Subject: Ride-on scrubber-dryer that also works alone

Hello,

We clean warehouses and large shops with our own fleet, and our own mechanics repair it. We need a ride-on scrubber-dryer that a driver can use by day. At night it should repeat a taught route with nobody aboard. We would take 300 a year.

It should scrub at least 600 mm wide in one pass, reach within 150 mm of a wall on one side, and travel at 1.5 m/s or more. It needs at least 80 litres of clean water and must take back the dirty water of one whole filling. We want four hours of scrubbing per charge. Our chargers are 24 V, 50 A, with a two-pole plug.

The driver may weigh 120 kg. Our doors are 1,000 mm clear and the machine must turn round in a 2,100 mm aisle. Short ramps reach 8 %. Between sites it travels with dry tanks on a 500 kg tail-lift.

On its own it must notice anything ahead that stands 200 mm high or more. A person must be able to stop it from the seat and from behind. We expect it to meet IEC 60335-2-72 and IEC 63327.

The floors are indoors, wet and full of detergent, and rack feet stick out into the aisles. Whatever trails behind will snag one sooner or later, and that should not mean a repair. The scrubbing tools and the assembly that picks up the water wear quickly, so both must come off without tools. One person must also be able to cut off the battery by hand before working on the machine.

Please tell us what you propose, and where it falls short.

Regards,
Fleet engineering

---

**What the aisle, the door and the tail-lift decide**

The 2,100 mm aisle sets the steering, the door sets the width, and the tail-lift limits the battery. Laden with driver and water, the machine weighs about 640 kg, or 6.3 kN.

| Choice | Taken | Alternative | Why it loses |
|---|---|---|---|
| Steering | one driven front wheel, ±90° | linked front wheels, 45° | with an 893 mm wheelbase, the two tracks of a U-turn lie 2 × 893 mm apart; with the machine's width that needs at least 2.6 m |
| Scrubbing | two opposed 330 mm discs | one 600 mm disc | takes 600 mm of length instead of 385; its drag, 700 N × 0.3 × 0.2 m = 42 Nm, yaws the machine |
| Taught routes | steering wheel stays coupled; the motor can be back-driven | steering by wire | without power nobody can steer it |
| Battery | four 6 V, 285 Ah blocks, 164 kg | eight blocks | 417 + 164 = 581 kg, over the tail-lift's limit |

**One wheel that drives and steers**

At full lock the machine turns about the middle of its rear axle. The nose sweeps 1.24 m and the squeegee's corner 0.56 m, so a U-turn takes 1.8 m.

The bought drive unit has a 250 mm tyre, an 850 W motor and a spring brake. At 137 rpm it runs π × 0.25 × 137 / 60 = 1.79 m/s. An 8 % ramp with 2 % rolling drag needs 628 N × 0.125 m = 78 Nm. The unit gives 53 Nm continuously and 160 Nm at peak.

Turning the wheel at standstill, with about 2.6 kN on it, takes roughly 0.6 × 2,600 × 0.090 / 4 = 35 Nm. The 12 Nm steering motor works through a 57:15 chain: 12 × 3.8 = 46 Nm, or 43 Nm after losses, with a 90 Nm peak. The kingpin runs in two 6205 bearings, and a lug meets welded posts at full lock. A universal joint takes up the 16° rake of the steering wheel.

**Scrubbing up to the wall**

Deck and squeegee are set 50 mm to the right. The discs cover 660 mm, and the right one ends 100 mm inside the squeegee's end roller, which is the outermost point. With 350 N on each disc, the drag is 350 × 0.3 × 0.13 = 14 Nm; each gearmotor gives 16 Nm at 210 rpm.

Parallel arms, 240 mm long, keep the deck level through 20°, which is 83 mm of travel. The bristles land after 63 mm; the remaining 20 mm press them down and follow their wear. The self-locking actuator gives at least 2,500 N × 88 mm × cos 20° = 207 Nm, and lifting the deck of about 38 kg takes 38 × 9.81 × 0.24 = 89 Nm. Two 25 mm cross bars close each pair of arms into a frame against knocks from the side.

**Getting the water back**

The rear blade is about 845 mm wide and reaches some 93 mm past the discs on each side. The beam swings 10° one way and 22° the other, so it follows bends and stops short of the rear wheels. Its actuator only pulls, so the lowered beam floats on two casters. Two star knobs hold the beam in slots open to the rear; when it snags, it pulls out.

A 38 mm hose leads into the recovery tank. Two rubber bends carry the inlet above the full level and turn it away from the fan.

**Four hours on 24 V**

Traction, brushes, vacuum motor and electronics draw 2.3 kW at full work. The battery holds 24 × 285 = 6.8 kWh, which is 3.0 hours at best at that rate. Four hours needs an average below 1.7 kW, and less if some charge is kept in reserve.

The blocks stand two by two under the seat, in a well through the solution tank. A 180 A coupling under the raised seat parts them from every circuit by hand. Both stop buttons and the key lie in series with the main contactor's coil; opening one also closes the spring brake.

**Seeing without a driver**

One lidar looks out slanted from the console. A second hangs under the nose, with its window 155 to 176 mm above the floor, between its guard at 150 mm and the cowl at 183 mm. Depth cameras and 2D cameras cover the front and both sides.

**The frame**

Two 70 × 6 mm rails stand on a 5 mm plate. With 4 kN of battery, driver and water taken at mid-span, 4,000 × 893 / 4 = 893 Nm over 9.8 cm³ gives 91 MPa, before the plate helps; S235 yields at 235 MPa. Bumps and weld fatigue have to be worked out.

**Materials and processes at 300 a year**

| Pieces | Material | Process | What it asks of the shape |
|---|---|---|---|
| Both tanks; seat housing, console, cowl, tank cover, detergent lid | HDPE | rotomoulded, drilled in jigs | one even wall: 6 mm in tanks, 5 mm in shells, 4 mm in the lid; rounded edges |
| Chassis, tower, lifts, deck, guards | S235 | laser cut, folded, welded or bolted, powder coated | flat blanks; tight folds, with a radius equal to the thickness; 245 mm at the front guard's corners, 50 mm at the tails of the side blades' holders |
| Squeegee beam and swing arm | stainless 304 | laser cut, rolled, beam welded | plain arcs |
| Kingpin; axle | 42CrMo4; S355 | turned | round steps |
| Steering shafts | C45 | sawn from ground bar, cross drilled | one diameter |
| Fascia | PC-ABS | injection moulded | 3 mm wall, 0.6° draft |
| Camera pods | PA12 | powder printed | no tool for either hand |
| Camera heat sink | aluminium 6061-T6 | milled | open slots |
| Battery tray; wheel caps | HDPE; ABS | vacuum formed | draft, one open side |
| Blades | natural rubber | cut from sheet | flat; the beam or holder curves them |
| Rollers | acetal | turned | round |
| Key mat | silicone | moulded | parted at the panel face |

Injection moulding a closed tank would take two large tools and a welded seam; a rotomould makes it in one piece.

Bought parts include the drive unit, motors, actuators, wheels, bearings, chain, seat, batteries, controller, computer, sensors, pumps, hoses and seals.

**Leads, assembly and repair**

The front harness runs through the cable way beside the right rail, past two clips that keep it off the steering chain, and up the tower. Loops serve the steered wheel, deck, seat and recovery tank.

The chassis is welded and coated first. Kingpin, drive unit, lift arms and rear wheels follow, then the tower, built on the bench. The solution tank comes down from above, and deck, electrics, batteries, floor, console, cowl, seat housing, recovery tank and seat follow. Guards, brushes and squeegee go on last.

Brushes snap off downward and the beam leaves after two knobs and its hose. Changing its blades still takes a spanner. The recovery tank tips back 40°, but only when empty. Nothing stops anyone tipping it full, so it must get a catch that frees only once the tank is drained; how the catch senses the water has to be worked out.

**Check against the brief**

- 600 mm path: met, 660 mm. The two discs' paths touch without overlapping, so a streak between them has to be tested for.
- 150 mm from a wall: met, 100 mm, or 110 mm with the squeegee swung.
- 1.5 m/s: met, 1.79 m/s.
- 80 L and one filling returned: to be tested. I estimate 97 L usable and about 92 L coming back, with the recovery switch tripping at 93 to 94 L. That margin is thin, and if all 97 L came back they would trip it early, so the clean tank needs a fill stop below 93 L, still above your 80 L.
- Four hours: missed at continuous full draw, 3.0 hours; to be tested in normal scrubbing. A lithium battery with 2.3 × 4 = 9.2 kWh usable must replace the four blocks; its price, its fit in the well, the lost ballast and its match with the 50 A chargers have to be worked out.
- 24 V, 50 A chargers: current met for the four blocks, with a two-pole socket and a 63 A fuse; please name your plug's make, which the socket must match; open for a lithium battery.
- 120 kg driver: to be tested. The rails hold the standing load, at 91 of 235 MPa, but the moulded seat housing also carries him.
- 8 % ramps: torque met for short climbs; motor heating and wet grip to be tested.
- 1,000 mm door: met, 860 mm, or 870 mm with the squeegee swung.
- 2,100 mm aisle: met, 1.8 m.
- 500 kg tail-lift: met, 417 kg.
- Taught routes with nobody aboard: to be tested; sensors, computer and steering motor are there, but the route following is unproven.
- Obstacles 200 mm high: to be tested; the low lidar looks out below their tops, at 176 mm or less.
- Stops at the seat and behind: met, with one button on the console and one on the tank cover.
- Both standards: not yet met; to be tested. The lidars carry no stated safety rating, so a safety-rated scanner must take the low one's place and, on taught routes, open the main contactor by itself. It is bigger and dearer; its fit under the nose and how far it watches in a U-turn have to be worked out.
- Wet floors with detergent: coated, zinc-plated and stainless steel, but brush hubs and steering chain are bare and the guards' strip screws only blackened, so all these must be plated; corrosion to be tested.
- Snagging: to be tested; I estimate release at 190 to 370 N at the beam's tip.
- Tool-free wear parts and battery cut-off: met.
- Repair by your own mechanics: units unbolt from the chassis; access is to be tried on the first machine.
- 300 a year: met by the processes above; not costed.

Two weak spots remain. The deck's arms should take about 1.6 kN from the side, against 1.2 to 1.5 kN from a wall, both estimates; that is too close, so the 6 mm arms must get thicker unless a proper sum clears them. Each front guard hanger yields at about 235 × 117 / 127 = 217 N of side push, so a hard sideways knock bends it; the 4 mm plate needs a gusset, sized for that knock.

**Unrated lidars, a loose tank and a short shift**

The model that follows still has all three. Scanner, catch, fill stop, plating, deck arms and guard hangers hold up its release, and so does the battery until four hours are shown.

design.py (build123d, millimetres) builds the pieces and their assembly, and ends with product, the parts list, where each made piece names the folder of its shop programs. Its other words: bodies: what moves as one, the first standing still; joins: how the copies of a body hold; joints: a tree, each at 0 in the pose drawn; stops: copies that meet at the end of a range; loops: pins that close a linkage; couples: gears, screws, belts and cables; rolls: how it runs on the floor; cables: drawn only; order: each copy with the way it comes from, and how far; show: about six seconds of the product at work; along: threaded on before the wire is fixed; carries: the load of its use; yearly: how many are made in a year; spec: the ratings, loads, sizes and flows of such a product; drives: what moves each axis; tools: tool points with their payload. Part 1 of 5:

FILE: design.py
"""Ride-on autonomous scrubber-dryer: 24 V, two discs, one steered drive wheel."""
import math
from bisect import bisect
from functools import cache

from build123d import *
from build123d.topology.three_d import BRepBuilderAPI_MakeSolid


X, Y, Z = Vector(1, 0, 0), Vector(0, 1, 0), Vector(0, 0, 1)
SIDES = (-1, 1)  # the driver's left and right
CUT, KEEP = Mode.SUBTRACT, Mode.INTERSECT


def sin(angle):
    return math.sin(math.radians(angle))


def cos(angle):
    return math.cos(math.radians(angle))


def oblong(u0, u1, v0, v1, r=0):
    return [(u0, v0, r), (u1, v0, r), (u1, v1, r), (u0, v1, r)]


def centred(w, h, r=0):
    return oblong(-w / 2, w / 2, -h / 2, h / 2, r)


def mirrored(half, k=1):
    """A whole outline from its half, mirrored in coordinate k."""
    return list(half) + [tuple(-v if i == k else v for i, v in enumerate(c)) for c in reversed(half) if c[k]]


def grid(us, vs):
    return [(u, v) for u in us for v in vs]


def circle(r, count, start=0):
    return [(r * cos(start + k * 360 / count), r * sin(start + k * 360 / count)) for k in range(count)]


# ---------------------------------------------------------------- sizes

# Mouldings. x runs from the nose to the tail, -y is the driver's left.
TANK_WALL, SHELL_WALL, LID_WALL = 6, 5, 4
CHASSIS_TOP, FLOOR_SEAT, SILL, WAIST, LEDGE, BRIM = 300, 436, 442, 452, 796, 1042  # heights
TAIL_FLAT, AXLE_X, AXLE_Z, ARCH_R = 1581, 1255, 127, 148
# Plan of the body at the waist, as a control polygon; by height, how far its flanks, tail and nose draw in.
FLANK = [(560, 347), (800, 359), (1000, 364), (1160, 364), (1300, 361), (1440, 346), (1530, 334)]
TAIL = [(1568, 318), (1580, 250), (1583, 130), (1583, 0)]
NOSE = [(132, 0), (132, 100), (134, 160), (150, 240), (160, 290), (176, 314), (240, 321), (400, 335)]
HULL = {400: (0, 0, 0), 460: (0, 0, 0), 600: (3, 4, 0), 750: (13, 16, 0), 900: (30, 30, 0), 1045: (51, 48, 0), 1170: (74, 70, 0), 1300: (102, 98, 0)}
SKIRT = {160: (20, 38, 35), 300: (5, 15, 17), 420: (0, 0, 2), 480: (0, 0, -5)}
SWOOSH = [(680, 205), (730, 330), (836, 456), (960, 600), (1075, 680), (1270, 766), (1365, 822), (1386, 880), (1356, 920), (1296, 932)]
CREASE = [(400, 195), (510, 338), (614, 462), (750, 595), (912, 725), (1070, 822), (1170, 878), (1262, 920)]
SWOOSH_R, SWOOSH_DEPTH, CREASE_R, CREASE_DEPTH = 10, 6, 4, 1
DISH, DISH_R, DISH_DEPTH = (1280, 856), 400, 4
# Solution tank
SOLUTION_SIDE = [(60, SILL, 20), (243, SILL, 18), (255, FLOOR_SEAT, 6), (543, FLOOR_SEAT, 6), (569, WAIST, 30), (1078, WAIST, 30), (1100, SILL, 30), (1700, SILL, 20), (1700, 187, 20), (AXLE_X + 142, 187, 18), (AXLE_X + 95, AXLE_Z + ARCH_R, 125),
                 (AXLE_X - 95, AXLE_Z + ARCH_R, 125), (AXLE_X - 142, 187, 18), (1003, 187, 30), (952, 240, 30), (640, 238, 120), (527, 206, 40), (400, 210, 300), (60, 246, 20)]
CHASSIS_RECESS = [(192, 90, 20), (232, 236, 30), (500, 258, 30), (560, 279, 30), (1465, 279, 30)]
BAY_FRONT, BAY_REAR, BAY_HALF = 596, 1205, 200
WELL = [(0, 132, 12), (262, 132, 20), (292, BAY_HALF, 20), (BAY_REAR, BAY_HALF, 14)]
DUCT = [(1120, BAY_HALF, 18), (1100, 232, 14), (556, 232, 14), (536, BAY_HALF, 18)]  # cable way beside the right rail
RIM_EDGES, SKIN_EDGE = (15, 12.5), 10  # radii of the edges round the recess, the well and the flanks
HUMP, HUMP_TOP = oblong(1232, 1486, -218, 218, 40), 665
FLOOR_FRONT, FLOOR_REAR, FLOOR_HALF, FLOOR_DROP = 258, 538, (317, 339), 388
HOSE_Y, GROOVE_R = (-182, 50, 182), 35  # solution drain, vacuum, recovery drain
# Seat housing and detergent lid
HOUSING_FRONT, HOUSING_INSIDE, ARM_INSIDE = 540, 238, 256
ARM_SLOPE, ARM_AT = 9, (740, 874)
arm_top = lambda x: ARM_AT[1] + (x - ARM_AT[0]) * math.tan(math.radians(ARM_SLOPE))
HOUSING_SIDE = [(HOUSING_FRONT, WAIST, 10), (HOUSING_FRONT, 812, 60), (640, arm_top(640), 200), (1030, arm_top(1030), 80), (1090, 916, 14), (1090, 846, 20), (1062, 806, 20), (1060, 684, 20), (1090, 662, 20), (1090, WAIST, 10)]
LID_REAR, LID_INSIDE = 738, 250
LID_SIDE = [(480, 746, 9), (565, 746, 20), (650, 800, 20), (LID_REAR, 802, 12), (LID_REAR, 960, 9), (480, 960, 9)]
HOUSING_BOLTS, HOUSING_BOLT_X = [(-78, 625), (88, 628)], 548
SOCKET_AT, SOCKET_X, SIGHT_AT, SIGHT_PITCH, BREAKER_AT, BREAKER_PITCH, RECESS_X = (-85, 705), 564, (-272, 591), 138, (166, 577), 62, 545
SIGHT_GROOVE, SIGHT_FLOOR = (18, 114), 560  # behind the window, a tube shows the level in the detergent canister
SIGHT_BORE, SIGHT_SPAN, SIGHT_SKEW, SIGHT_DEPTH = 7, 88, 42, 74  # the tube's two ways through both walls into the battery bay
LOUVRES, RECESS_EDGE = (500, 690, 722, 754), 4
# Recovery tank and its cover
TANK_FRONT, COVER_FRONT = 1160, 1160
RECOVERY_SIDE = [(1096, SILL, 18), (1096, 665, 24), (1066, 687, 18), (1068, 804, 18), (1096, 844, 24), (1096, 922, 20), (1124, 946, 30), (1144, BRIM, 18), (1700, BRIM, 20), (1700, SILL, 20)]
DRAIN_TOPS, INLET_AT, FILL_AT = (800, 955), (-105, 945), (1168, 316)
FULL_Z, INLET_SHANK, RISER_LEG, RISER_SOCKET, RISER_GRIP = 965, 34, 43, 20, 2  # two bends carry the inlet above the full level and turn it away from the fan
MOUTH = oblong(1235, 1455, -170, 170, 40)
GASKET_T = 4
COVER_SIDE = [(COVER_FRONT, BRIM + GASKET_T, 10), (COVER_FRONT, 1205, 60), (1192, 1268, 30), (1350, 1262, 500), (1600, 1205), (1600, BRIM + GASKET_T)]
SHOULDER = [(0, 1290, 20), (85, 1204, 30), (260, 1186, 20), (260, 1400, 20), (0, 1400, 20)]  # section of the cover's shoulder, outward from the crown's edge
SHOULDER_AT, SHOULDER_TOE, SHOULDER_DIP = (1160, 150), 9, 5
BEACON_AT, BEACON_SEAT, REAR_STOP_AT, REAR_STOP_SEAT, START_AT = (1240, 0), 1258, (1424, 0), 1232, (1510, 1128)
REAR_SIGNAL, REEL_Y, REEL_X = (1451, 217, 1164), 238, 1172
# Console and cowl. Rows by height: front, half width, rear corner, half width there, crown of the rear face.
RAKE, CONSOLE_TOP_AT, CONSOLE_FLAT = 16, (150, 1180), 20
CONSOLE = {420: (60, 166, 228, 152, 42), 520: (60, 154, 226, 148, 42), 620: (60, 149, 236, 147, 42), 740: (66, 148, 265, 147, 42), 850: (84, 153, 298, 150, 42), 940: (102, 162, 328, 158, 38), 985: (108, 178, 340, 172, 36),
           1015: (111, 216, 350, 208, 34), 1040: (113, 268, 364, 258, 30), 1065: (116, 308, 386, 300, 22), 1095: (119, 322, 412, 314, 12), 1140: (131, 323, 425, 315, 8), 1175: (157, 323, 428, 315, 8), 1210: (200, 323, 430, 315, 8)}
# Cowl rows: front, crown of the front face, half width.
COWL = {160: (30, 26, 184), 236: (24, 24, 185), 262: (23, 22, 177), 340: (15, 21, 172), 440: (12, 20, 164), 520: (13, 20, 154), 620: (20, 20, 149), 740: (36, 20, 148), 850: (55, 20, 153), 940: (76, 20, 162), 1000: (92, 20, 180)}
COWL_TOP, COWL_BOTTOM, SEAM_GAP, BUMPER_LINE = 970, 183, 2, 250
SEAM = [(20, COWL_TOP), (272, COWL_TOP, 30), (196, 832, 300), (150, 720, 500), (114, 560, 500), (116, 420, 500), (146, 240, 200), (142, COWL_BOTTOM, 14)]
TOWER_HALF, TOWER_WEB, TOWER_TOP = 105, 140, 962
CONSOLE_POCKET, POCKET_TOP = [(0, 300, 40), (246, 300, 40), (244, 606, 300), (330, 900, 60), (330, 1100, 40), (0, 1100, 40)], COWL_TOP + SEAM_GAP
COWL_POCKET = [(62, 100, 12), (52, 480, 800), (72, 760, 500), (104, 900, 40), (136, 936, 20), (182, 936, 12), (182, 1020, 12), (400, 1020, 12), (400, 100, 12)]
COWL_SCREWS = [(224, 944, 155), (80, 591, 135), (212, 708, 135)]  # x, z, and the half width of the inner face they clamp; the last holds the console
NOSE_SCREW, NOSE_SEAT, NOSE_FLANGE = (78, 214), 36, 126
BADGE_AT, BADGE_SIZE, BADGE_LEAN = (54, 0, 839), (200, 70), 11
FASCIA_HALF, FASCIA_FLOOR = [(78, 900, 12), (108, 1085, 60), (114, 1260, 12)], 165
POD_AT, POD_NORMAL, POD_SLOPE = (235, -318, 1140), (-0.15, -0.79, -0.59), 185
SIGNAL_AT, SIGNAL_SWEEP = (186, 256, 1131), 18

# Fixings in the mouldings
HINGE_LEAF, HINGE_T, HINGE_HALF, HINGE_PIN, HINGE_HOLES = 28, 3, 20, 5, (20, 11)
SEAT_OPENS, TANK_OPENS = 80, 40  # open, the seat and the tank lean past centre on their stops
SEAT_HINGE_X, SEAT_PLATE_T, SEAT_HINGE_Y, COVER_HINGE_Y, TANK_HINGE_Y, LID_HINGE_Y = 577, 4, 170, 143, 116, -290
TANK_BOLTS = [(x, s * y) for x, y in ((470, 228), (820, 255), (1370, 240)) for s in SIDES]
FLOOR_SCREWS = [(x, s * y) for x, y in ((276, 290), (520, 312)) for s in SIDES]
BUCKET_FILL, OUTLET_AT, SOLUTION_SWITCH = (1360, 0), (1024, -279, 216), (990, -279, 262)
CUP_X, CUP_Y, FILLER_AT = 922, -294, (690, -290)
FAN_AT, FAN_PLATE_D, FAN_SCREWS = (1345, 0), 200, circle(89, 4, 45)
COLUMN_FOOT, COLUMN_D = (215, 0, 672), 20  # the universal joint's centre
TOP_PLATE, TOP_SCREWS = mirrored([(24, 100, 6), (166, 72, 10)]), mirrored([(36, 86), (154, 62)])
PANEL, PANEL_SCREWS, PANEL_T = oblong(72, 254, 126, 298, 14), grid((84, 242), (138, 286)), 2
STOP_AT, KEY_AT, ROCKER_AT, KEYPAD_AT = (104, 258), (104, 168), (212, 146), (184, 226)
SCREEN_AT, SCREEN_SCREWS = (163, -212), grid((-79, 79), (-72, 72))
FASCIA_SCREWS, FASCIA_LEAN = mirrored([(76, 982), (96, 1081)], 0), 6
FASCIA_OUT = Vector(-cos(FASCIA_LEAN), 0, sin(FASCIA_LEAN))
POD_SCREWS, POD_EYE, POD_WINDOW = [(-2, -8), (134, -60), (98, -96), (-52, -116)], (96, -64), (38, -74)
REAR_PLATE_SCREWS, BEACON_SCREWS, REEL_SCREWS = grid((-48, 48), (-48, 48)), circle(48, 3), (1084, 1186)
CLIP_Z = (690, 878)
COWL_PLUGS, PLUG_D = [(180, 828), (126, 680), (98, 518)], 5
TETHER_AT, PORT_D, INSERT_D = [(1256, -150), (1200, 150)], 20, {"Blind insert": 9, "Panel insert": 5, "Small insert": 4}
HARNESS_AT, HARNESS_D, HARNESS_REACH, HARNESS_FOOT, CLIP_T = [(1410, 574), (174, 740)], 16, 16, 3, 1.5  # clips on the hump's right side and on the recovery tank's front

# Chassis
PLATE_T, CHASSIS_UNDER = 5, 295
CHASSIS = [(136, 104), (158, 104, 5), (168, 126, 10), (208, 126, 20), (237, 231, 30), (500, 253, 30), (560, 274, 30), (1400, 274, 20)]
RAIL, RAIL_HALF, RAIL_T, BULKHEAD_T = (304, 1200, 70), 185, 6, 4
CABLE_HOLE, HOSE_HOLE, DUCT_HOLES, WELL_HOLES, WEB_HOLES, DETERGENT_HOLE = 36, 10, [(x, 212) for x in (1030, 1080)], [(500, -110)], grid((-62, 62), (406, 760)), (1160, -197.5)
RIB, RIB_Y, CROSS_X = (170, 440), 112, (310, 415)  # they carry the tower and the kingpin out to the rails
LOOM_X, LOOM_Z, LOOM_D, LOOM_REACH, LOOM_TAB = (340, 390), 384, 22, 24, 10  # clips on a tab of the right rib hold the main harness off the steering chain
TOWER_BOLTS, TOWER_T, FOOT_T, EAR_Y, EAR_T = grid((160, 226), (-80, 80)), 3, 5, 99, 6
TOWER_SIDE = [(226, 305), (224, 606, 300), (294, 846, 30), (294, TOWER_TOP, 10), (206, TOWER_TOP, 10), (206, 896, 10)]
SHELF, SHELF_T, SHELF_Z, SHELF_UP, SHELF_WAY = (-32, 24), 5, (440, 510), (72, 190), (-4, 76)
UPRIGHT_Y, UPRIGHT_T, AXLE_D, JOURNAL, AXLE_TAP = 262, 8, 30, (312, 362), (21, 28)
TAB, TAB_Z = oblong(1040, 1108, 0, 72), (161, 167)
HOOP_X, HOOP_Y, HOOP_D, HOOP_WALL, HOOP_BOTTOM = (272, 376), 215, 25, 2.5, 40
HOOP_BEND = (HOOP_X[1] - HOOP_X[0]) / 2
ELECTRICS_BOLTS, VALVE_AT, PUMP_AT = [(x, 350) for x in (680, 850, 1020)], (1100, -205), (1190, -150)
WATER_FOOT, WATER_SCREWS = 3.6, grid((-24, 24), [0])
COMPUTER_Z, COMPUTER_SCREWS = 580, grid((-84, 84), (-120, -30, 120))
HORN_AT, HORN_D, HORN_HIGH, HORN_PITCH = (36, 350), 56, 36, 72  # on the tower's web; it sounds out of the cowl's open foot
# Steering and traction
STEER_X, DRIVE_R, DRIVE_HALF, DRIVE_TOP, STEER_RANGE = 362.5, 125, 45, 266, 90  # 70 links sag 6 mm at these centres; the play of the tower's bolts sets it
POST_D, POST_LENGTH, STOP_R, STOP_LUG = 20, 38, 80, (92, 15)  # stops of steering and squeegee
KING_FLANGE_T, KING_BOLTS, HOUSING_SCREWS = 8, grid((-32, 32), (-32, 32)), circle(46, 4, 45)
KING_BEARINGS, CHAIN_Z, CHAIN_PITCH, SPROCKETS = (285, 347), 384.5, 9.525, (57, 15)  # chain ISO 06B
KEYSEAT = (364, 383, 8, 4)  # DIN 6885: from, to, wide, deep
BEARING, BEARING_GRIP = (25, 52, 15), 0.02  # 6205: bore, outside, width; its seats are N7
FLANGE_PITCH, JOINT_HALF, JOINT_PIN, CROSS_PIN, SLEEVE_PIN = 71, 41, 31, 6, 66
WHEEL_UP, WHEEL_R, RIM_R = 564, 140, 15
SLEEVE_PIN_AXIS = "y"  # across the tower, so that the press's anvil gets behind the sleeve, beside the motor
PINION_PINS = [(CHAIN_Z - 14, "x"), (SHELF_Z[1] + SLEEVE_PIN, SLEEVE_PIN_AXIS), (COLUMN_FOOT[2] - JOINT_PIN, "x")]  # height, axis
COLUMN_PINS = [(JOINT_PIN, "x"), (WHEEL_UP - 32, "x")]
# Rear wheels and guards
TYRE_R, TYRE_Y, CAP_D = 127, (305, 369), 204
CAP_RIM, CAP_SUNK, CAP_PLAY, CAP_CATCH = (1.7, 11), 8, 0.4, 0.8  # the cap's tapered rim snaps behind three ramped lugs in the wheel
GUARD_NOSE, GUARD_FLAT, GUARD_R, GUARD_T, GUARD_Z, GUARD_ENDS, GUARD_DIP = 113, 62, 245, 3, (45, 116), (533, 440), 98
GUARD_HALF = GUARD_FLAT + GUARD_R + GUARD_T
GUARD_PIN, GUARD_STAY_Z, STRIP_Z, HANGER_T = (405, 168), 85, 62, 4
REAR_GUARD_AT, REAR_GUARD_TOE, REAR_GUARD_LENGTH, REAR_STRIP_HOLES, REAR_GUARD_BOLTS = (1112, 366), 9, 156, (20, 78, 136), grid((18, 56), (38,))
LOW_LIDAR_Z, LOW_LIDAR_SCREW = 216, (16, 234)  # its window looks out between the crown of its guard and the cowl
BOX_T, BOX = 2, (46, 31, 57, 115, 150)  # lidar guard: front, half width, bottom, step, top

# Lifts of deck and squeegee. Both are set to the right, so that the machine cleans along a wall.
MIDDLE, PIVOTS_X, ARM_Z, LINK_Z = 50, (1000, 1170), 170, 232
ARM_LENGTH, ARM_RAISED, ARM_HALF, LUG_T, LUG_Y = 240, 7.5, 14, 6, 74
DECK_LANDS, DECK_DROP = 15, 20  # degrees: the bristles land after 63 mm; 20 mm more press them down and follow their wear
SQUEEGEE_LANDS, SQUEEGEE_DROP, BLADE_FOLD = 13.4, 16, 5  # the rear blade lands after 56 mm and folds back onto the casters; 6 mm more follow the floor
CRANK_R, CRANK_Y, BAR_AT, BAR_D, ACTUATOR_LENGTH, FORK = 88, 35, 45, 25, 230, 36
BARS_AT = (BAR_AT, ARM_LENGTH - BAR_AT)  # two cross bars close each pair of arms to a frame, which takes knocks from the side
PIN_D, PIN_HOLE, BUSH_D, BUSH_FLANGE = 12, 12.2, 16, 2
LIFT_PLAY = 0.5  # on each side, between the welded arms and the welded hangers and lugs
# Scrub deck
DECK_Z, DECK_T, DISC_R, DISC_BOTTOM = 160, 4, 165, 63
DISCS, DECK_SIDE, DECK_NOSE, DECK_SKEW = [(750, -115), (695, 215)], 219, 177, 1 / 6
GEAR_BOLTS, NOZZLE_AT, DECK_ROLLER, APRON_SCREWS = circle(62, 4, 45), (-86, 0), (496, 420), (30, 78, 280, 500, 700, 748)
HOLDER, HOLDER_T, HOLDER_Z, HOLDER_Y, HOLDER_LEAN, HOLDER_TAIL = (-135, 150), 3, 128, 224, 12, (40, 50, 14)
HOLDER_STUDS, BLADE_STUDS, STAR_HIGH = [(-95, 203), (116, 203)], [(u, -19) for u in (-110, 10, 130)], 18
BLADE_T, APRON_T, APRON_HOLE, STRIP_T = 4, 3, 5.5, 2
# Squeegee. Each wall: x of its centre, radius of the face that the blade lies on, and the side that this faces.
REAR_WALL, FRONT_WALL, BEAM_HALF, BEAM_Z, BEAM_T, BEAM_WALL, BLADE_BOTTOM = (858, 760, 1), (623, 949, -1), 412, (80, 123), 4, 5, 56
BAND_T, BAND_HOLE, BAND_SCREWS, BAND_Z, OUTLET_X, HOSE_D = 2, 5.5, (-0.85, -0.45, 0, 0.45, 0.85), 104, 1595, 38
SWING_X, SWING_T, SWING_STOP, THRUST_T, CARRIER_T = 1410, 5, 52, 2, 8
SWING_RANGE = (-10, 22)  # each way it ends just short of a rear wheel; the beam is set to the right, so the left one is nearer
KNOBS, CASTERS, CASTER_R, END_ROLLERS, ROLLER_D, ROLLER_T, POST_HIGH = mirrored([(1590, 90)]), mirrored([(1510, 130)]), 25, mirrored([(1498, 392)]), 76, 18, 30
KNOB_SLOT = (9, 30)  # open to the rear, so that a beam that snags pulls out from under its knobs

# Seat. Cushion rows by x: half width, underside, top, top of the bolsters. Backrest rows by height: front, rear, half width, rise of the bolsters.
CUSHION = {650: (130, 868, 882, 882), 658: (176, 860, 900, 898), 684: (212, 857, 917, 914), 740: (228, 857, 924, 932), 820: (232, 857, 918, 944), 900: (230, 857, 910, 942), 980: (224, 857, 904, 926), 1040: (210, 862, 900, 912)}
BACKREST = {880: (976, 1070, 205, 10), 930: (974, 1082, 226, 16), 1010: (990, 1096, 232, 24), 1100: (1014, 1112, 222, 24), 1180: (1036, 1122, 202, 14), 1230: (1052, 1126, 176, 6), 1254: (1066, 1122, 142, 2), 1264: (1082, 1112, 100, 0)}
PLEATS = [[(s * y, z) for y, z in ((132, 970), (106, 1030), (88, 1090), (86, 1140), (96, 1195), (110, 1244))] for s in SIDES] + [[(-72, 1140), (-38, 1154), (0, 1159), (38, 1154), (72, 1140)]]
CUSHION_PLEATS = [[(x, s * y) for x, y in ((686, 158), (730, 150), (790, 140), (860, 134), (930, 132))] for s in SIDES]
SEAT_PLATE, SEAT_BOLTS, SLIDE_Y = oblong(SEAT_HINGE_X + 2, 1086, -252, 252, 10), grid((720, 1000), (-150, 150)), 150
CUP_D, CUP_Z, REEL_D, WINDOW_T = 96, (14, 74), 72, 3
# Floor
FLOOR_T, TREAD, TREAD_AT = 4, (58, 294, 3), [(286 + 62 * k, -300) for k in range(4)] + [(286 + 62 * k, 6) for k in (2, 3)]
PEDALS_AT, PEDAL_PIVOT, PEDAL_LENGTH, PEDAL_SLOPE, PEDAL_TRAVEL, PEDAL_SCREWS = [(392, 80), (392, 190)], 16, 112, 30, 15, grid([-40], (-44, 44))
PEDAL_LEAD = (-76, 0)  # where its lead comes up through the floor plate

# Sensors
FASCIA_AT, FASCIA_T, FASCIA_WINDOW, FRONT_EYE = (115, 0, 1031), 3, centred(138, 72, 8), (0, 62)
BRACKET_T, BRACKET_SPAN, BRACKET_SCREWS, MOULD_DRAFT = 2, (46, 80), grid([-45], (53, 72)), 0.6
LIDAR_AT, LIDAR_LEAN, LIDAR_BASE, LIDAR_HIGH, LIDAR_CAP = (152, 0, 1121), 35, (60, 50, 36), 70, 56
SINK_SCREWS, SINK_SEAT, SINK_BASE, SINK_FRONT, FIN_PITCH, FIN_T, CAMERA, CAMERA_SCREWS = grid((-77, 77), [0]), -14, 5, 3, 11, 5, (44, 66, 20), grid([0], (-22, 22))
SINK_PLATE, SINK_FINS, FIN_ROOT, FIN_SLOTS = (168, 68), 132, 29, [(k - 0.5) * FIN_PITCH for k in range(-2, 4)]
POD, POD_T, POD_RISE, EYE_D, EYE_GRIP = [(-74, -125, 4), (-24, -80, 40), (-8, 2, 6), (148, -58, 6), (102, -104, 8)], 3, 15, 22, 6
# Controls
CONTROL_D, ROCKER_HOLE, BOARD, BOARD_CORNER, BOARD_SCREWS, BOARD_GAP, KEY_D = 22, (19.2, 12.9), (82, 82, 1.6), 4, grid((-35, 35), (-35, 35)), 6, 12
KEYS, BOARD_PLUG = grid((-24, -6, 12), (-14, 14)) + grid([28], (-20, 0, 20)), (-4, -24)
BEACON_D, BEACON_BASE, BEACON_TOP = 86, 42, 1400
# Supply and plumbing
BATTERY, BATTERIES_AT, TERMINALS = (284, 172, 345), grid((755, 1041), (-87, 87)), grid((-105, 105), [0])
TRAY, TRAY_HIGH, TRAY_FLOOR, TRAY_WALL, TRAY_DRAFT = oblong(611, 1185, -177, 177, 10), 32, 2.4, 2, 3
SIDE_PLATE_T, CONTROLLER_AT, CONTROLLER_SCREWS, CONTACTOR_AT, FUSE_AT, UNIT_SCREWS = 4, (780, 590), grid((-112, 112), [0]), (956, 610), (1022, 610), grid([0], (-44, 44))
SMALL_FUSES_AT = grid([990], (536, 502))
COUPLING_AT, COUPLING_BODY, COUPLING_MATED, COUPLING_NOSE, COUPLING_SCREWS = (975, 730), (80, 28), 134, 20, grid([0], (-24, 24))  # the main coupling in the positive lead
POWER_BOLTS, SIGNAL_PLUGS, BOTTLE_AT, BOTTLE_SCREWS = grid(range(-84, 85, 24), [-52]), grid((-72, -24, 24, 72), [50]), (800, 590), grid((-100, 100), [80])
FLOAT_PIN, FLOAT_RISE = -20, 15
SEAL_FLANGE, SEAL_SQUEEZE, BULB_HIGH, FAN_GAP, FAN_GASKET_T = 1.5, 0.4, 6, 2, 2.5  # seals are drawn free: rubber gives 14 to 20 %, the sponge bulb a third
MOTOR_SCREWS, FAN_PLATE_T, CAGE_D, CAGE_HIGH = circle(45, 3), 3, 76, 110

# Standard parts: across the head and its height
HEX_HEAD = {5: (8, 3.5), 6: (10, 4), 8: (13, 5.3), 10: (16, 6.4)}  # ISO 4017
SOCKET_HEAD = {3: (5.5, 3), 4: (7, 4), 6: (10, 6), 8: (13, 8)}  # ISO 4762
BUTTON_HEAD = {3: (5.7, 1.65), 4: (7.6, 2.2), 5: (9.5, 2.75), 6: (10.5, 3.3)}  # ISO 7380
PAN_HEAD = {3.5: (6.6, 2.9)}
WASHER_T, SPRING = 1.6, (21, 2.5)  # the guard's springs: outside, wire


# ---------------------------------------------------------------- features that all pieces are built from
def at(point, axis=Z, across=None):
    """A place whose z runs along axis."""
    axis = Vector(axis)
    return Plane(point, x_dir=across or (Y if abs(axis.X) > 0.7 * axis.length else X - axis * (axis.X / axis.length ** 2)), z_dir=axis).location


def outline(corners, grow=0):
    """A face through corners (u, v) or (u, v, radius), offset all round by grow."""
    points = [Vector(c[0], c[1]) for c in corners]
    hand = math.copysign(1, sum(a.cross(b).Z for a, b in zip(points, points[1:] + points[:1])))
    bends = []
    for k, p in enumerate(points):
        a, b = (p - points[k - 1]).normalized(), (points[(k + 1) % len(points)] - p).normalized()
        turn = math.atan2(a.cross(b).Z, a.dot(b))
        p += (a + b).cross(Z) * (hand * grow / (1 + a.dot(b)))
        r = max((corners[k][2] if len(corners[k]) > 2 else 0) + grow * math.copysign(1, turn * hand), 0)
        run = r * math.tan(abs(turn) / 2)
        bends.append((p - a * run, p + (b - a).normalized() * (r / math.cos(turn / 2) - r), p + b * run))
    edges = []
    for (start, middle, end), after in zip(bends, bends[1:] + bends[:1]):
        if (end - start).length > 1e-6:
            edges.append(Edge.make_three_point_arc(start, middle, end))
        if (after[0] - end).length > 1e-6:
            edges.append(Edge.make_line(end, after[0]))
    return Face(Wire(edges))


def sketch_plane(axis, level):
    """Sketches across x are drawn in (y, z), across y in (x, z), across z or on a plane in (x, y)."""
    if isinstance(axis, str):
        return {"x": (Plane.YZ.offset(level), X), "y": (Plane.XZ.offset(-level), Y), "z": (Plane.XY.offset(level), Z)}[axis]
    plane = axis if isinstance(axis, Plane) else Plane(axis)
    return plane.offset(level), plane.z_dir


def pad(axis, corners, start, end, mode=Mode.ADD):
    """Sketches an outline and extrudes it along an axis from start to end."""
    plane, way = sketch_plane(axis, start)
    extrude(plane * outline(corners), amount=end - start, dir=way, mode=mode)


def rounds(axis, centres, d, start, end, mode=Mode.ADD):
    """Sketches circles and extrudes them along an axis from start to end."""
    plane, way = sketch_plane(axis, start)
    with BuildSketch(plane) as sketch:
        with Locations(*centres):
            Circle(d / 2)
    extrude(sketch.sketch, amount=end - start, dir=way, mode=mode)


def holes(axis, centres, d, start, end):
    rounds(axis, centres, d, start, end, CUT)


def rod(d, start, end, axis="z", mode=Mode.ADD):
    rounds(axis, [(0, 0)], d, start, end, mode)


def bore(d, start, end, axis="z"):
    rod(d, start, end, axis, CUT)


def turned(profile, place=Location(), mode=Mode.ADD):
    """Revolves a profile of (radius, z) about the z of a place."""
    revolve(place * (Plane.XZ * outline(profile)), Axis(place), mode=mode)


def drill(table):
    """Holes (place, diameter, depth): each goes down from its place, and starts 2 above it."""
    add([place * Solid.make_cylinder(d / 2, depth + 2, Plane.XY.offset(-depth)) for place, d, depth in table], mode=CUT)


def bend_axis(plane, start, end, t, angle, r=None):
    a, b = (plane.from_local_coords(p) for p in (start, end))
    r = t if r is None else r
    return Axis(a + plane.z_dir * (t + r if angle > 0 else -r), (a - b) * angle)


def folded(plane, start, end, t, angle, r=None):
    """The plane of a flange: x runs along the bend from start, -y away from it."""
    a, b = (plane.from_local_coords(p) for p in (start, end))
    axis = bend_axis(plane, start, end, t, angle, r)
    return Plane(Vertex(a).rotate(axis, abs(angle)).center(), x_dir=b - a, z_dir=plane.z_dir.rotate(axis, abs(angle)))


def fold(plane, start, end, t, angle, r=None):
    """Bends sheet along its edge from start to end, the sheet lying to the left; a positive angle folds up. Gives the flange's plane."""
    a, b = (plane.from_local_coords(p) for p in (start, end))
    revolve(Face(Wire.make_polygon([a, b, b + plane.z_dir * t, a + plane.z_dir * t])), bend_axis(plane, start, end, t, angle, r), abs(angle))
    return folded(plane, start, end, t, angle, r)


def flange(length, depth, r=0):
    """The outline of a plain flange on the plane that fold gives."""
    return [(0, 0), (0, -depth, r), (length, -depth, r), (length, 0)]


def swept(path, d):
    return Solid.sweep(Face(Wire.make_circle(d / 2, Plane(path @ 0, z_dir=path % 0))), path)


def pipe(points, d, bend=0):
    """A round bar along a spline, or along straights with bends of that radius."""
    with BuildLine() as path:
        FilletPolyline(points, radius=bend) if bend else Spline(points)
    return swept(path.wire(), d)


def block(axis, corners, start, end, edge=0, grow=0):
    """An extruded outline with rounded end faces, offset all round by grow."""
    plane, way = sketch_plane(axis, start - grow)
    solid = Solid.extrude(plane * outline(corners, grow), way * (end - start + 2 * grow))
    ends = [e for f in solid.faces() if abs(f.normal_at().dot(way)) > 0.999 for e in f.edges()]
    return solid.fillet(edge + grow, ends) if edge and edge + grow > 0 else solid


def dimple(place, d, edge, grow=0):
    """A round recess with its floor at a place."""
    return Solid.revolve(place * (Plane.XZ * outline([(0, -grow), (d / 2 + grow, -grow, edge + grow), (d / 2 + grow, 60), (0, 60)])), 360, Axis(place))


def creases(solid):
    """The edges at which two faces meet at more than 20 degrees."""
    normals = {}
    for face in solid.faces():
        for edge in face.edges():
            normals.setdefault(edge, []).append(face.normal_at(edge @ 0.5))
    return [edge for edge, n in normals.items() if len(n) == 2 and n[0].dot(n[1]) < cos(20)]


def between(table, z):
    """The row of a table {z: sizes} at any z, on curves that never overshoot."""
    zs = sorted(table)
    k = min(max(bisect(zs, z) - 1, 0), len(zs) - 2)
    rate = lambda i, j: (table[zs[i + 1]][j] - table[zs[i]][j]) / (zs[i + 1] - zs[i])
    blend = lambda p, q: 2 * p * q / (p + q) if p * q > 0 else 0
    slope = lambda i, j: blend(rate(max(i - 1, 0), j), rate(min(i, len(zs) - 2), j))
    h = zs[k + 1] - zs[k]
    t = (z - zs[k]) / h
    return [(1 + 2 * t) * (1 - t) ** 2 * a + t * (1 - t) ** 2 * h * slope(k, j) + t * t * (3 - 2 * t) * b + t * t * (t - 1) * h * slope(k + 1, j)
            for j, (a, b) in enumerate(zip(table[zs[k]], table[zs[k + 1]]))]


def sculpt(ring, table, inset=0, step=25, domed=False):
    """Lofts level sections through the rows of a table. ring turns a row into half of a section's control polygon; inset offsets the surface inward.
    A domed body has its sections closer together toward the ends."""
    def point(z, u):
        net = mirrored(ring(*between(table, z)))
        k, t = divmod(u, 1)
        weights = ((1 - t) ** 3, 3 * t ** 3 - 6 * t * t + 4, -3 * t ** 3 + 3 * t * t + 3 * t + 1, t ** 3)
        return Vector(*(sum(w * net[(int(k) + i - 1) % len(net)][j] for i, w in enumerate(weights)) / 6 for j in (0, 1)), z)

    low, high = min(table), max(table)
    count, spans = round((high - low) / step), 2 * len(ring(*table[low])) - 2
    sections = []
    for level in range(count + 1):
        z, points = low + (high - low) * ((1 - cos(180 * level / count)) / 2 if domed else level / count), []
        for u in (k / 2 for k in range(2 * spans)):
            inward = (point(z, u + 0.01) - point(z, u - 0.01)).cross(point(z + step / 3, u) - point(z - step / 3, u)).normalized()
            points.append(point(z, u) + (inward if 0 < level < count else Vector(inward.X, inward.Y)) * inset)
        sections.append(Wire([Edge.make_spline(points, periodic=True, parameters=list(range(len(points) + 1)))]))
    return Solid.make_loft(sections)


# ---------------------------------------------------------------- rotomoulded shells
# Each form is the outside at inset 0, and the room within at an inset of one wall.
def hull_ring(flank, tail, nose):
    return [(x + nose, y - flank * y / 330) for x, y in NOSE] + [(x - tail * max(x - 1160, 0) / 400, y - flank) for x, y in FLANK] + [(x - tail, y - flank * y / 330) for x, y in TAIL]


def console_ring(front, half, rear, waist, crown):
    sweep = lambda y: front + 4 + (y - 100) / 3
    return [(front, 0), (front + 1, 55), (front + 4, 100), (sweep(half / 2 + 36), half / 2 + 36), (sweep(half - 28), half - 28), (sweep(half), half), (sweep(half) + 32, half),
            ((sweep(half) + rear) / 2, (half + waist) / 2), (rear - 30 - crown * 0.2, waist), (rear - crown * 0.2, waist), (rear + crown * 0.5, waist - 30), (rear + crown * 0.98, waist * 0.62), (rear + crown, 0)]


def cowl_ring(front, crown, half):
    return [(front - 1, 0), (front + crown * 0.15, half * 0.4), (front + crown * 0.62, half - 46), (front + crown * 0.85, half - 28), (front + crown, half - 17),
            (front + crown + 9, half - 9), (front + crown + 20, half - 1), (front + crown + 38, half), (front + 130, half), (320, half), (360, half), (360, half - 40), (360, 0)]


@cache
def hull(inset=0):
    return sculpt(hull_ring, HULL, inset, 50)


@cache
def skirt(inset=0):
    return sculpt(hull_ring, SKIRT, inset, 40)


@cache
def console_skin(inset=0):
    return sculpt(console_ring, CONSOLE, inset, 16)


@cache
def cowl_skin(inset=0):
    return sculpt(cowl_ring, COWL, inset, 20)


def hit(solid, start, way):
    """Where a line from outside first meets a body."""
    return min((p for p, _ in solid.find_intersection_points(Axis(start, way))), key=lambda p: (p - Vector(start)).length)


@cache
def flank_at(x, z):
    return hit(hull() if z > SILL else skirt(), (x, 600, z), -Y).Y


def side_lines(inset, low, high):
    """The swoosh and the crease on both flanks, between two heights. Both fade out at the rear."""
    def groove(line, r, depth, s):
        curve = Edge.make_spline([Vector(x, 0, z) for x, z in line])
        points = [curve @ (k / 32) for k in range(33)]
        return pipe([p + Y * s * (flank_at(p.X, p.Z) + r - min(depth, (32 - k) * 2 - 1)) for k, p in enumerate(points) if low < p.Z < high], 2 * (r + inset))

    return [groove(*line, s) for line in ((SWOOSH, SWOOSH_R, SWOOSH_DEPTH), (CREASE, CREASE_R, CREASE_DEPTH)) for s in SIDES]


def capsule(start, end, r):
    length = (Vector(end) - Vector(start)).length
    place = at(start, Vector(end) - Vector(start), -Y)
    return Solid.revolve(place * (Plane.XZ * outline([(0, -r), (r, -r, r), (r, length + r, r), (0, length + r)])), 360, Axis(place))


def floor_side(s):
    """The upright plane that the floor plate's flange lies on, from the front edge rearward."""
    along = Vector(FLOOR_REAR - FLOOR_FRONT, s * (FLOOR_HALF[1] - FLOOR_HALF[0])).normalized()
    return Plane((FLOOR_FRONT, s * FLOOR_HALF[0], 0), x_dir=along, z_dir=along.cross(Z))


def rims(blank):
    """The sharp edges of a blank, without those of its two ends."""
    return [edge for edge in creases(blank) if abs(edge.center().Y) < 390]


def solution_form(inset):
    with BuildPart() as form:
        add(block("y", SOLUTION_SIDE, -400, 400, grow=-inset))
        add(block("z", mirrored(CHASSIS_RECESS), 100, CHASSIS_TOP, 6, inset), mode=CUT)
        add([capsule((TAIL_FLAT - 22, y, 150), (TAIL_FLAT + 2, y, 480), GROOVE_R + inset) for y in HOSE_Y[:2]], mode=CUT)
        fillet(rims(form.part), RIM_EDGES[0] - inset)
        add(block("z", [(x, -y, r) for x, y, r in WELL] + WELL[3:] + DUCT + WELL[2::-1], 100, 800, 6, inset), mode=CUT)
        fillet(rims(form.part), RIM_EDGES[1] - inset)
        add(skirt(inset), mode=KEEP)
        fillet(creases(form.part), SKIN_EDGE - inset)
        hump = block("z", HUMP, SILL - 60, HUMP_TOP, 14, -inset).fuse(Solid.extrude(Plane.XY.offset(SILL - inset) * outline(HUMP, 9), (0, 0, -20))).solid()
        add(hump.fillet(8 + inset, [edge for edge in creases(hump) if abs(edge.center().Z - SILL + inset) < 0.01 and edge.distance_to(outline(HUMP).moved(Pos(0, 0, SILL - inset))) < 1]))
        for s in SIDES:
            add(block(floor_side(s), oblong(-5, FLOOR_REAR - FLOOR_FRONT + 6, FLOOR_DROP - 4, 500, 9), *sorted((0, -40 * s)), 4, inset), mode=CUT)
            bevel = floor_side(s).location * Pos(0, FLOOR_SEAT - 9, 0) * Rot(45 * s, 0, 0)
            add(block(bevel, oblong(-2, FLOOR_REAR - FLOOR_FRONT + 3, -24, 36, 9), *sorted((0, -40 * s)), 4, inset), mode=CUT)
        add(side_lines(inset, 0, WAIST + 40), mode=CUT)
        pad("z", oblong(TAIL_FLAT - inset, 1700, -300, 300), 100, 600, CUT)
    return form.part


def housing_blank(inset):
    with BuildPart() as form:
        add(hull(inset))
        add(block("y", HOUSING_SIDE, -400, 400, grow=-inset), mode=KEEP)
        fillet(creases(form.part), 9 - inset)
    return form.part


def housing_form(inset):
    with BuildPart() as form:
        add(housing_blank(inset))
        add(block("x", oblong(-ARM_INSIDE, ARM_INSIDE, LEDGE, 1100, 4), 400, 1300, grow=inset), mode=CUT)
        fillet(creases(form.part), 8 - inset)
        add(block("z", oblong(BAY_FRONT, 1300, -HOUSING_INSIDE, HOUSING_INSIDE, 60), 300, 1000, grow=inset), mode=CUT)
        fillet(creases(form.part), 7 - inset)
        add(block("y", LID_SIDE, -420, -LID_INSIDE + 2, 5, inset), mode=CUT)
        add(side_lines(inset, WAIST - 40, 1000), mode=CUT)
        add([dimple(at((HOUSING_BOLT_X, y, z), -X), 46, 7, inset) for y, z in HOUSING_BOLTS], mode=CUT)
        for (y, z), w, h, r, floor in [(SOCKET_AT, 40, 68, 8, SOCKET_X), (SIGHT_AT, 38, 176, 18, RECESS_X), (SIGHT_AT, *SIGHT_GROOVE, 6, SIGHT_FLOOR),
                                       (BREAKER_AT, 62, 104, 30, RECESS_X), *[((250, z), 84, 18, 8, RECESS_X) for z in LOUVRES]]:
            add(block("x", oblong(y - w / 2, y + w / 2, z - h / 2, z + h / 2, r), 500, floor, RECESS_EDGE, inset), mode=CUT)
    return form.part


def lid_form(inset):
    with BuildPart() as form:
        add(housing_blank(inset))
        add(block("y", [(x - 2 * (x == LID_REAR), *rest) for x, *rest in LID_SIDE], -420, -LID_INSIDE - 4, 8, -inset), mode=KEEP)
    return form.part


def groove_axis(y, z):
    """A point on the straight line that the hose grooves of the recovery tank follow."""
    return Vector(TAIL_FLAT + 6 - (z - SILL) * 0.055, y, z)


def vacuum_groove():
    return [groove_axis(HOSE_Y[1], 380), groove_axis(HOSE_Y[1], 820), groove_axis(*INLET_AT)]


def recovery_form(inset):
    with BuildPart() as form:
        add(block("y", RECOVERY_SIDE, -400, 400, grow=-inset))
        add(block("z", oblong(900, TANK_FRONT, -258, 258, 14), 300, 1200, grow=inset), mode=CUT)
        fillet(rims(form.part), RIM_EDGES[1] - inset)
        add(hull(inset), mode=KEEP)
        fillet(creases(form.part), SKIN_EDGE - inset)
        add(block("x", oblong(-246, 246, 300, HUMP_TOP + 34, 30), 900, 1504, 20, inset), mode=CUT)
        add(block("y", oblong(1000, FILL_AT[0] + 62, 300, 570, 60), FILL_AT[1] - 30, 450, 10, inset), mode=CUT)
        add(side_lines(inset, 600, 1000), mode=CUT)
        for s in SIDES:
            seat = Vector(DISH[0], s * flank_at(*DISH), DISH[1])
            add(Solid.make_sphere(DISH_R + inset, Plane(seat + Vector(0.05, s, 0.12).normalized() * (DISH_R - DISH_DEPTH), x_dir=(0, s * 0.12, -1), z_dir=(1, -s * 0.05 / 1.0144, -0.006 / 1.0144))), mode=CUT)
        add([capsule(groove_axis(y, 380), groove_axis(y, top), GROOVE_R + inset) for y, top in zip(HOSE_Y[::2], DRAIN_TOPS)], mode=CUT)
        add(pipe(vacuum_groove(), 2 * (GROOVE_R + inset), 300), mode=CUT)
        add(dimple(at(groove_axis(*INLET_AT) - X * 42, X), 104, 24, inset), mode=CUT)
        add(block("x", oblong(-150, 150, BRIM - 24, 1100, 12), 1518, 1700, 8, inset), mode=CUT)
        pad("z", oblong(TAIL_FLAT - inset, 1700, -300, 300), 100, 800, CUT)
    return form.part


def shoulder_place(s):
    return Pos(SHOULDER_AT[0], s * SHOULDER_AT[1], 1200) * Rot(0, 0, -s * SHOULDER_TOE) * Rot(0, SHOULDER_DIP, 0) * Pos(0, 0, -1200)


def cover_form(inset):
    with BuildPart() as form:
        add(hull(inset))
        add(block("y", COVER_SIDE, -400, 400, grow=-inset), mode=KEEP)
        add([shoulder_place(s) * block("x", [(s * y, z, r) for y, z, r in SHOULDER], -100, 600, grow=inset) for s in SIDES], mode=CUT)
        if not inset:
            fillet(creases(form.part), SHELL_WALL)
        add([block("x", oblong(s * (REEL_Y - 44), s * 400, 1070, 1300, 14), 1100, REEL_X, 5, inset) for s in SIDES], mode=CUT)
        add(dimple(at((*BEACON_AT, BEACON_SEAT)), 112, 4, inset), mode=CUT)
        add(block(rear_stop_place(), centred(124, 128, 12), 0, 60, 4, inset), mode=CUT)
        add(block(start_place(), centred(122, 124, 12), 0, 60, 4, inset), mode=CUT)
        add([dimple(rear_signal_place(s), 40, 4, inset) for s in SIDES], mode=CUT)
    return form.part


def rear_stop_place():
    return Pos(*REAR_STOP_AT, REAR_STOP_SEAT) * Rot(0, 12, 0)


def start_place():
    return Pos(START_AT[0], 0, START_AT[1]) * Rot(0, 80, 0)


def rear_signal_place(s):
    return Pos(REAR_SIGNAL[0], s * REAR_SIGNAL[1], REAR_SIGNAL[2]) * Rot(0, SHOULDER_DIP, 0)


DASH = Pos(CONSOLE_TOP_AT[0], 0, CONSOLE_TOP_AT[1]) * Rot(0, RAKE, 0)  # the console's top: x runs down its slope


def pod_place(s):
    """The facet under a wing: x runs rearward and level, z outward."""
    normal = Vector(POD_NORMAL[0], -s * POD_NORMAL[1], POD_NORMAL[2])
    return Plane((POD_AT[0], -s * POD_AT[1], POD_AT[2]), x_dir=(normal.cross(Z) * s).normalized(), z_dir=normal).location


def signal_place(s):
    return at((SIGNAL_AT[0], s * SIGNAL_AT[1], SIGNAL_AT[2]), (-cos(SIGNAL_SWEEP), s * sin(SIGNAL_SWEEP), 0.35))


def side_screw_place(k, s):
    x, z, half = COWL_SCREWS[k]
    return at((x, s * (half + SHELL_WALL), z), Y * s)


def console_pocket(grow):
    """The room for the tower."""
    with BuildPart() as room:
        add(block("y", CONSOLE_POCKET, -TOWER_HALF - 3, TOWER_HALF + 3, 30, grow))
        pad("z", centred(900, 900), POCKET_TOP + grow, 1200, CUT)
        fillet(room.faces().sort_by(Axis.Z)[-1].edges(), 8 + grow)
    return room.part


def console_form(inset):
    with BuildPart() as form:
        add(console_skin(inset))
        pad(DASH, centred(900, 900), -inset, 200, CUT)
        pad("y", centred(1200, 2800), -400, CONSOLE_FLAT, CUT)
        if not inset:
            pad("z", oblong(0, FASCIA_FLOOR - 1, 0, 104), 1120, 1300, CUT)
            top = max(form.faces().filter_by(GeomType.PLANE), key=lambda f: f.area * (f.normal_at().Z > 0.9))
            fillet(top.edges().sort_by(SortBy.LENGTH)[-1], SHELL_WALL)
        extrude(form.faces().sort_by(Axis.Y)[0], amount=CONSOLE_FLAT)
        add(block("x", mirrored(FASCIA_HALF, 0), 0, FASCIA_FLOOR, 4, inset), mode=CUT)
        pad(pod_place(1), oblong(-300, 400, -100, POD_SLOPE), -inset, 200, CUT)
        pad("z", centred(1200, 900), 300, SILL + inset, CUT)
        add(block("y", SEAM + [(20, COWL_BOTTOM)], -400, 400, grow=SEAM_GAP + inset), mode=CUT)
        add(console_pocket(inset), mode=CUT)
        add([dimple(side_screw_place(2, 1), 28, 4, inset), dimple(signal_place(1), 30, 3, inset)], mode=CUT)
        mirror(about=Plane.XZ)
    return form.part

def cowl_form(inset):
    with BuildPart() as form:
        add(cowl_skin(inset))
        add(block("y", [(-20, COWL_TOP), *SEAM[1:], (-20, COWL_BOTTOM)], -400, 400, grow=-inset), mode=KEEP)
        if not inset:
            fillet(creases(form.part), SHELL_WALL)
        add(block("y", COWL_POCKET, -TOWER_HALF - 3, TOWER_HALF + 3, 8, inset), mode=CUT)
        add(block("y", [(40, 905, 9), (125, 990, 9), (40, 990, 9)], -104, 104, 5, inset), mode=CUT)
        line = [hit(cowl_skin(), (200 + 400 * cos(a), 400 * sin(a), BUMPER_LINE), (-cos(a), -sin(a), 0)) + Vector(cos(a), sin(a)) * 5 for a in range(90, 271, 5)]
        add(pipe(line, 2 * (8 + inset)), mode=CUT)
        w, h = BADGE_SIZE
        add(block(Pos(*BADGE_AT) * Rot(0, BADGE_LEAN, 0), [(-30, -w / 2, 6), (11, -w / 2, 6), (-5, 0, 500), (11, w / 2, 6), (-30, w / 2, 6)], -h / 2, h / 2, 4, inset), mode=CUT)
        add([dimple(side_screw_place(k, s), 28, 4, inset) for k in (0, 1) for s in SIDES], mode=CUT)
        add([dimple(at((NOSE_SEAT, s * NOSE_SCREW[0], NOSE_SCREW[1]), -X), 30, 4, inset) for s in SIDES], mode=CUT)
    return form.part


COLUMN = Pos(*COLUMN_FOOT) * Rot(0, RAKE, 0)  # z runs up the steering column
COLUMN_TOP = (COLUMN.inverse() * DASH).position.Z
SEAT_HINGES = [Pos(SEAT_HINGE_X, s * SEAT_HINGE_Y, LEDGE + SEAT_PLATE_T) for s in SIDES]
COVER_HINGES = [at((TANK_FRONT, s * COVER_HINGE_Y, BRIM + GASKET_T / 2), -X, Z) for s in SIDES]
TANK_HINGES = [at((TAIL_FLAT, s * TANK_HINGE_Y, SILL), X, Z) for s in SIDES]
LID_HINGES = [Pos(LID_REAR - 1, LID_HINGE_Y, arm_top(LID_REAR - 1)) * Rot(0, -ARM_SLOPE, 0) * Rot(0, 0, 180)]
CUP = Pos(CUP_X, CUP_Y, arm_top(CUP_X))
FAN = Pos(*FAN_AT, BRIM + GASKET_T)
INLET = at(groove_axis(*INLET_AT) - X * 42, X, (0, HOSE_Y[1] - INLET_AT[0], 820 - INLET_AT[1]))
RISER = at(INLET.position - X * (INLET_SHANK - RISER_SOCKET), -X, Z)
DRAINS = [at((1528, HOSE_Y[0], 215), X, Z), at((groove_axis(0, 478).X - GROOVE_R, HOSE_Y[2], 478), X, Z)]
CLIPS = [at(groove_axis(y, z), (1, 0, 0.055), Y) * Pos(0, 0, -GROOVE_R) for y, z in zip(HOSE_Y[::2], CLIP_Z)]
RECOVERY_SWITCH = at((TANK_FRONT, 60, FULL_Z), -X, -Y)  # it trips before the water reaches the inlet
PORTS = [at(SOLUTION_SWITCH, Y, -X), RECOVERY_SWITCH, at(OUTLET_AT, Y, X)]


def on(place, spots, z=0):
    return [place * Pos(u, v, z) for u, v in spots]


def facing(axis, level, spots, way):
    """Places on a sketch plane, with their z along way."""
    plane, _ = sketch_plane(axis, level)
    return [at(plane.from_local_coords(p), way) for p in spots]


def leaf(hinges, side, z=0):
    """The screw places of the fixed (-1) or moving (1) leaves."""
    return [p for h in hinges for p in on(h, grid([side * HINGE_HOLES[0]], (-HINGE_HOLES[1], HINGE_HOLES[1])), z)]


def pod_spots(s, spots):
    return [(u, -s * v) for u, v in spots]


def window_spots(middle, pitch):
    return [(middle[0], middle[1] + s * pitch / 2) for s in SIDES]


def each(places, d, depth=9):
    return [(p, d, depth) for p in places]


FLOOR_SPOTS, TETHER = facing("z", FLOOR_SEAT, FLOOR_SCREWS, Z), [Pos(*TETHER_AT[0], HUMP_TOP), at((*TETHER_AT[1], HUMP_TOP + 34), -Z)]
HARNESS = [at((HARNESS_AT[0][0], HUMP[2][1], HARNESS_AT[0][1]), Y, -X), at((TANK_FRONT, *HARNESS_AT[1]), -X, Z)]  # the leads run along x
HARNESS_EYE = (HARNESS_REACH, HARNESS_D / 2 + CLIP_T)
SIGHT_WAYS = [at((SIGHT_FLOOR - RECESS_EDGE, y + SIGHT_GROOVE[0] / 2 - RECESS_EDGE, z), (cos(SIGHT_SKEW), sin(SIGHT_SKEW), 0))
              for y, z in window_spots(SIGHT_AT, SIGHT_SPAN)]  # from the groove's inner corner
FAN_SPOTS, REEL_SPOTS = on(FAN * Rot(180, 0, 0), FAN_SCREWS), facing("x", REEL_X, grid((-REEL_Y, REEL_Y), REEL_SCREWS), -X)
# Brass inserts, by kind and moulding; those in a tank have closed ends. A rotomoulder moulds them in; here they are heat-set in drilled holes
INSERTS = {
    "Blind insert": {"Solution tank": leaf(TANK_HINGES, -1) + FLOOR_SPOTS + TETHER[:1] + HARNESS[:1], "Recovery tank": leaf(TANK_HINGES, 1) + leaf(COVER_HINGES, -1) + CLIPS + TETHER[1:] + HARNESS[1:],
                     "Tank cover": leaf(COVER_HINGES, 1) + FAN_SPOTS + REEL_SPOTS, "Seat housing": leaf(SEAT_HINGES, -1, -SEAT_PLATE_T) + leaf(LID_HINGES, -1), "Detergent lid": leaf(LID_HINGES, 1)},
    "Panel insert": {"Console": on(DASH, TOP_SCREWS + PANEL_SCREWS) + on(DASH * Pos(*SCREEN_AT), SCREEN_SCREWS) + [p * Pos(0, 0, -0.3) for p in facing("x", FASCIA_FLOOR, FASCIA_SCREWS, FASCIA_OUT)],
                     "Seat housing": facing("x", RECESS_X, window_spots(SIGHT_AT, SIGHT_PITCH) + window_spots(BREAKER_AT, BREAKER_PITCH), -X),
                     "Tank cover": on(Pos(*BEACON_AT, BEACON_SEAT), BEACON_SCREWS) + on(rear_stop_place(), REAR_PLATE_SCREWS) + on(start_place(), REAR_PLATE_SCREWS)},
    "Small insert": {"Console": [p for s in SIDES for p in on(pod_place(s), pod_spots(s, POD_SCREWS))], "Seat housing": facing("x", SOCKET_X, window_spots(SOCKET_AT, 50), -X)},
}


def plug_places():
    """Along the rear edge of both the cowl's flanks, square to them."""
    half = lambda z: between(COWL, z)[2]
    return [at((x, s * half(z), z), (0, 2 * s, half(z - 1) - half(z + 1))) for s in SIDES for x, z in COWL_PLUGS]


def insert_holes(moulding, depth):
    return [hole for kind, d in INSERT_D.items() for hole in each(INSERTS[kind].get(moulding, []), d, depth)]


def solution_holes():
    return (each(facing("z", CHASSIS_TOP, TANK_BOLTS, -Z), 12) + insert_holes("Solution tank", 9) + each(PORTS[::2], PORT_D)
            + [(Pos(*BUCKET_FILL, HUMP_TOP), 100, 9), (Pos(*FILL_AT, SILL), 40, 9), (DRAINS[0] * Pos(0, 0, 8), 30, 26)])


def housing_holes():
    return (each(facing("x", HOUSING_BOLT_X, HOUSING_BOLTS, -X), 9, 7) + each(facing("x", BAY_FRONT, HOUSING_BOLTS, X), 14, 7) + insert_holes("Seat housing", 7)
            + [(at((SOCKET_X, *SOCKET_AT), -X), 24, 36), (CUP * Rot(0, -ARM_SLOPE, 0), 7, 7), (Pos(*FILLER_AT, 802), 30, 10), (at((FILLER_AT[0], -HOUSING_INSIDE, 740), Y), 16, 7)]
            + each([way * Pos(0, 0, SIGHT_DEPTH) for way in SIGHT_WAYS], SIGHT_BORE, SIGHT_DEPTH))


def lid_holes():
    return insert_holes("Detergent lid", 6)


def recovery_holes():
    return insert_holes("Recovery tank", 9) + [(INLET, 38, 9), (DRAINS[1] * Pos(0, 0, 4), 30, 16), (RECOVERY_SWITCH, PORT_D, 9)]


def cover_holes():
    """Behind the seat, the lower row of holes takes the leads in, and the upper lets the fan's air out."""
    return (insert_holes("Tank cover", 7) + each([rear_stop_place(), start_place()], 50, 7) + each([rear_signal_place(s) for s in SIDES], 19, 7)
            + each(facing("x", COVER_FRONT, grid(range(-90, 91, 30), (1100, 1135)), -X), 20, 7) + [(FAN * Rot(180, 0, 0), 114, 7), (Pos(*BEACON_AT, BEACON_SEAT), 16, 7)])


def console_holes():
    return (insert_holes("Console", 7) + each([p for s in SIDES for p in on(pod_place(s), pod_spots(s, [POD_EYE, POD_WINDOW]))], 26, 7)
            + [(DASH * Pos(*spot), d, 7) for spot, d in (((92, 0), 90), (STOP_AT, 44), (KEY_AT, 34), (ROCKER_AT, 28), (KEYPAD_AT, 115), (SCREEN_AT, 110))]
            + each([signal_place(s) for s in SIDES], 19, 7) + each([side_screw_place(2, s) for s in SIDES], 6.6, 7)
            + each([at((COWL_SCREWS[2][0], s * (TOWER_HALF + 3), COWL_SCREWS[2][1]), -Y * s) for s in SIDES], 12, 7) + each(facing("z", POCKET_TOP, grid((262,), (-66, 66)), -Z), 36, 7)
            + [(COLUMN * Pos(0, 0, COLUMN_TOP), 30, 7), (COLUMN * Pos(0, 0, 303) * Rot(180, 0, 0), 30, 26), (at((FASCIA_FLOOR, 0, 1116), -X), 92, 7), (at((FASCIA_FLOOR, 0, 1030), -X), 30, 7)])


def cowl_holes():
    return (each([side_screw_place(k, s) for k in (0, 1) for s in SIDES] + facing("x", NOSE_SEAT, mirrored([NOSE_SCREW], 0), -X), 6.6, 7)
            + each([at((x, s * (TOWER_HALF + 3), z), -Y * s) for x, z, _ in COWL_SCREWS[:2] for s in SIDES], 12, 7) + each(facing("x", 61, mirrored([NOSE_SCREW], 0), X), 12, 9)
            + each(plug_places(), PLUG_D, 7))


def hollowed(form, wall):
    """A closed moulding: the outside of a form, with the room that lies wholly within it as a void."""
    outside, room = form(0).shell(), Shell.cast(form(wall).shell().wrapped.Reversed())
    return Solid(BRepBuilderAPI_MakeSolid(outside.wrapped, room.wrapped).Solid())


def make_solution_tank():
    with BuildPart() as part:
        add(hollowed(solution_form, TANK_WALL))
        drill(solution_holes())
    return part.part


def make_seat_housing():
    with BuildPart() as part:
        add(hollowed(housing_form, SHELL_WALL))
        drill(housing_holes())
    return part.part


def make_detergent_lid():
    with BuildPart() as part:
        add(lid_form(0))
        add(lid_form(LID_WALL), mode=CUT)
        drill(lid_holes())
    return part.part


def make_recovery_tank():
    with BuildPart() as part:
        add(hollowed(recovery_form, TANK_WALL))
        pad("z", MOUTH, BRIM - TANK_WALL - 2, BRIM + 2, CUT)
        drill(recovery_holes())
    return part.part


def make_tank_cover():
    with BuildPart() as part:
        add(cover_form(0))
        add(cover_form(SHELL_WALL), mode=CUT)
        drill(cover_holes())
    return part.part


def make_console():
    with BuildPart() as part:
        add(hollowed(console_form, SHELL_WALL))
        drill(console_holes())
    return part.part


def make_cowl():
    with BuildPart() as part:
        add(hollowed(cowl_form, SHELL_WALL))
        drill(cowl_holes())
        split(bisect_by=Plane.XZ)  # the right half is the image of the left
        mirror(about=Plane.XZ)
    return part.part


# ---------------------------------------------------------------- chassis, tower and guards
KING = Pos(STEER_X, 0, 0)
STOP_ANGLE = STEER_RANGE + math.degrees(math.asin((STOP_LUG[1] + POST_D / 2) / STOP_R))
STEERING_STOPS = mirrored([(STEER_X + STOP_R * cos(STOP_ANGLE), STOP_R * sin(STOP_ANGLE))])
PINION = Pos(COLUMN_FOOT[0], 0, 0)
SHELVES = [PINION * Pos(0, 0, z) for z in SHELF_Z] + [COLUMN * Pos(0, 0, s) for s in SHELF_UP]
LOW_LIDAR = Pos(NOSE_FLANGE - 30, 0, LOW_LIDAR_Z) * Rot(180, 0, 0)
LOOM, LOOM_EYE = [at((x, RIB_Y + RAIL_T, LOOM_Z), Y, -X) for x in LOOM_X], (LOOM_REACH, LOOM_D / 2 + CLIP_T)
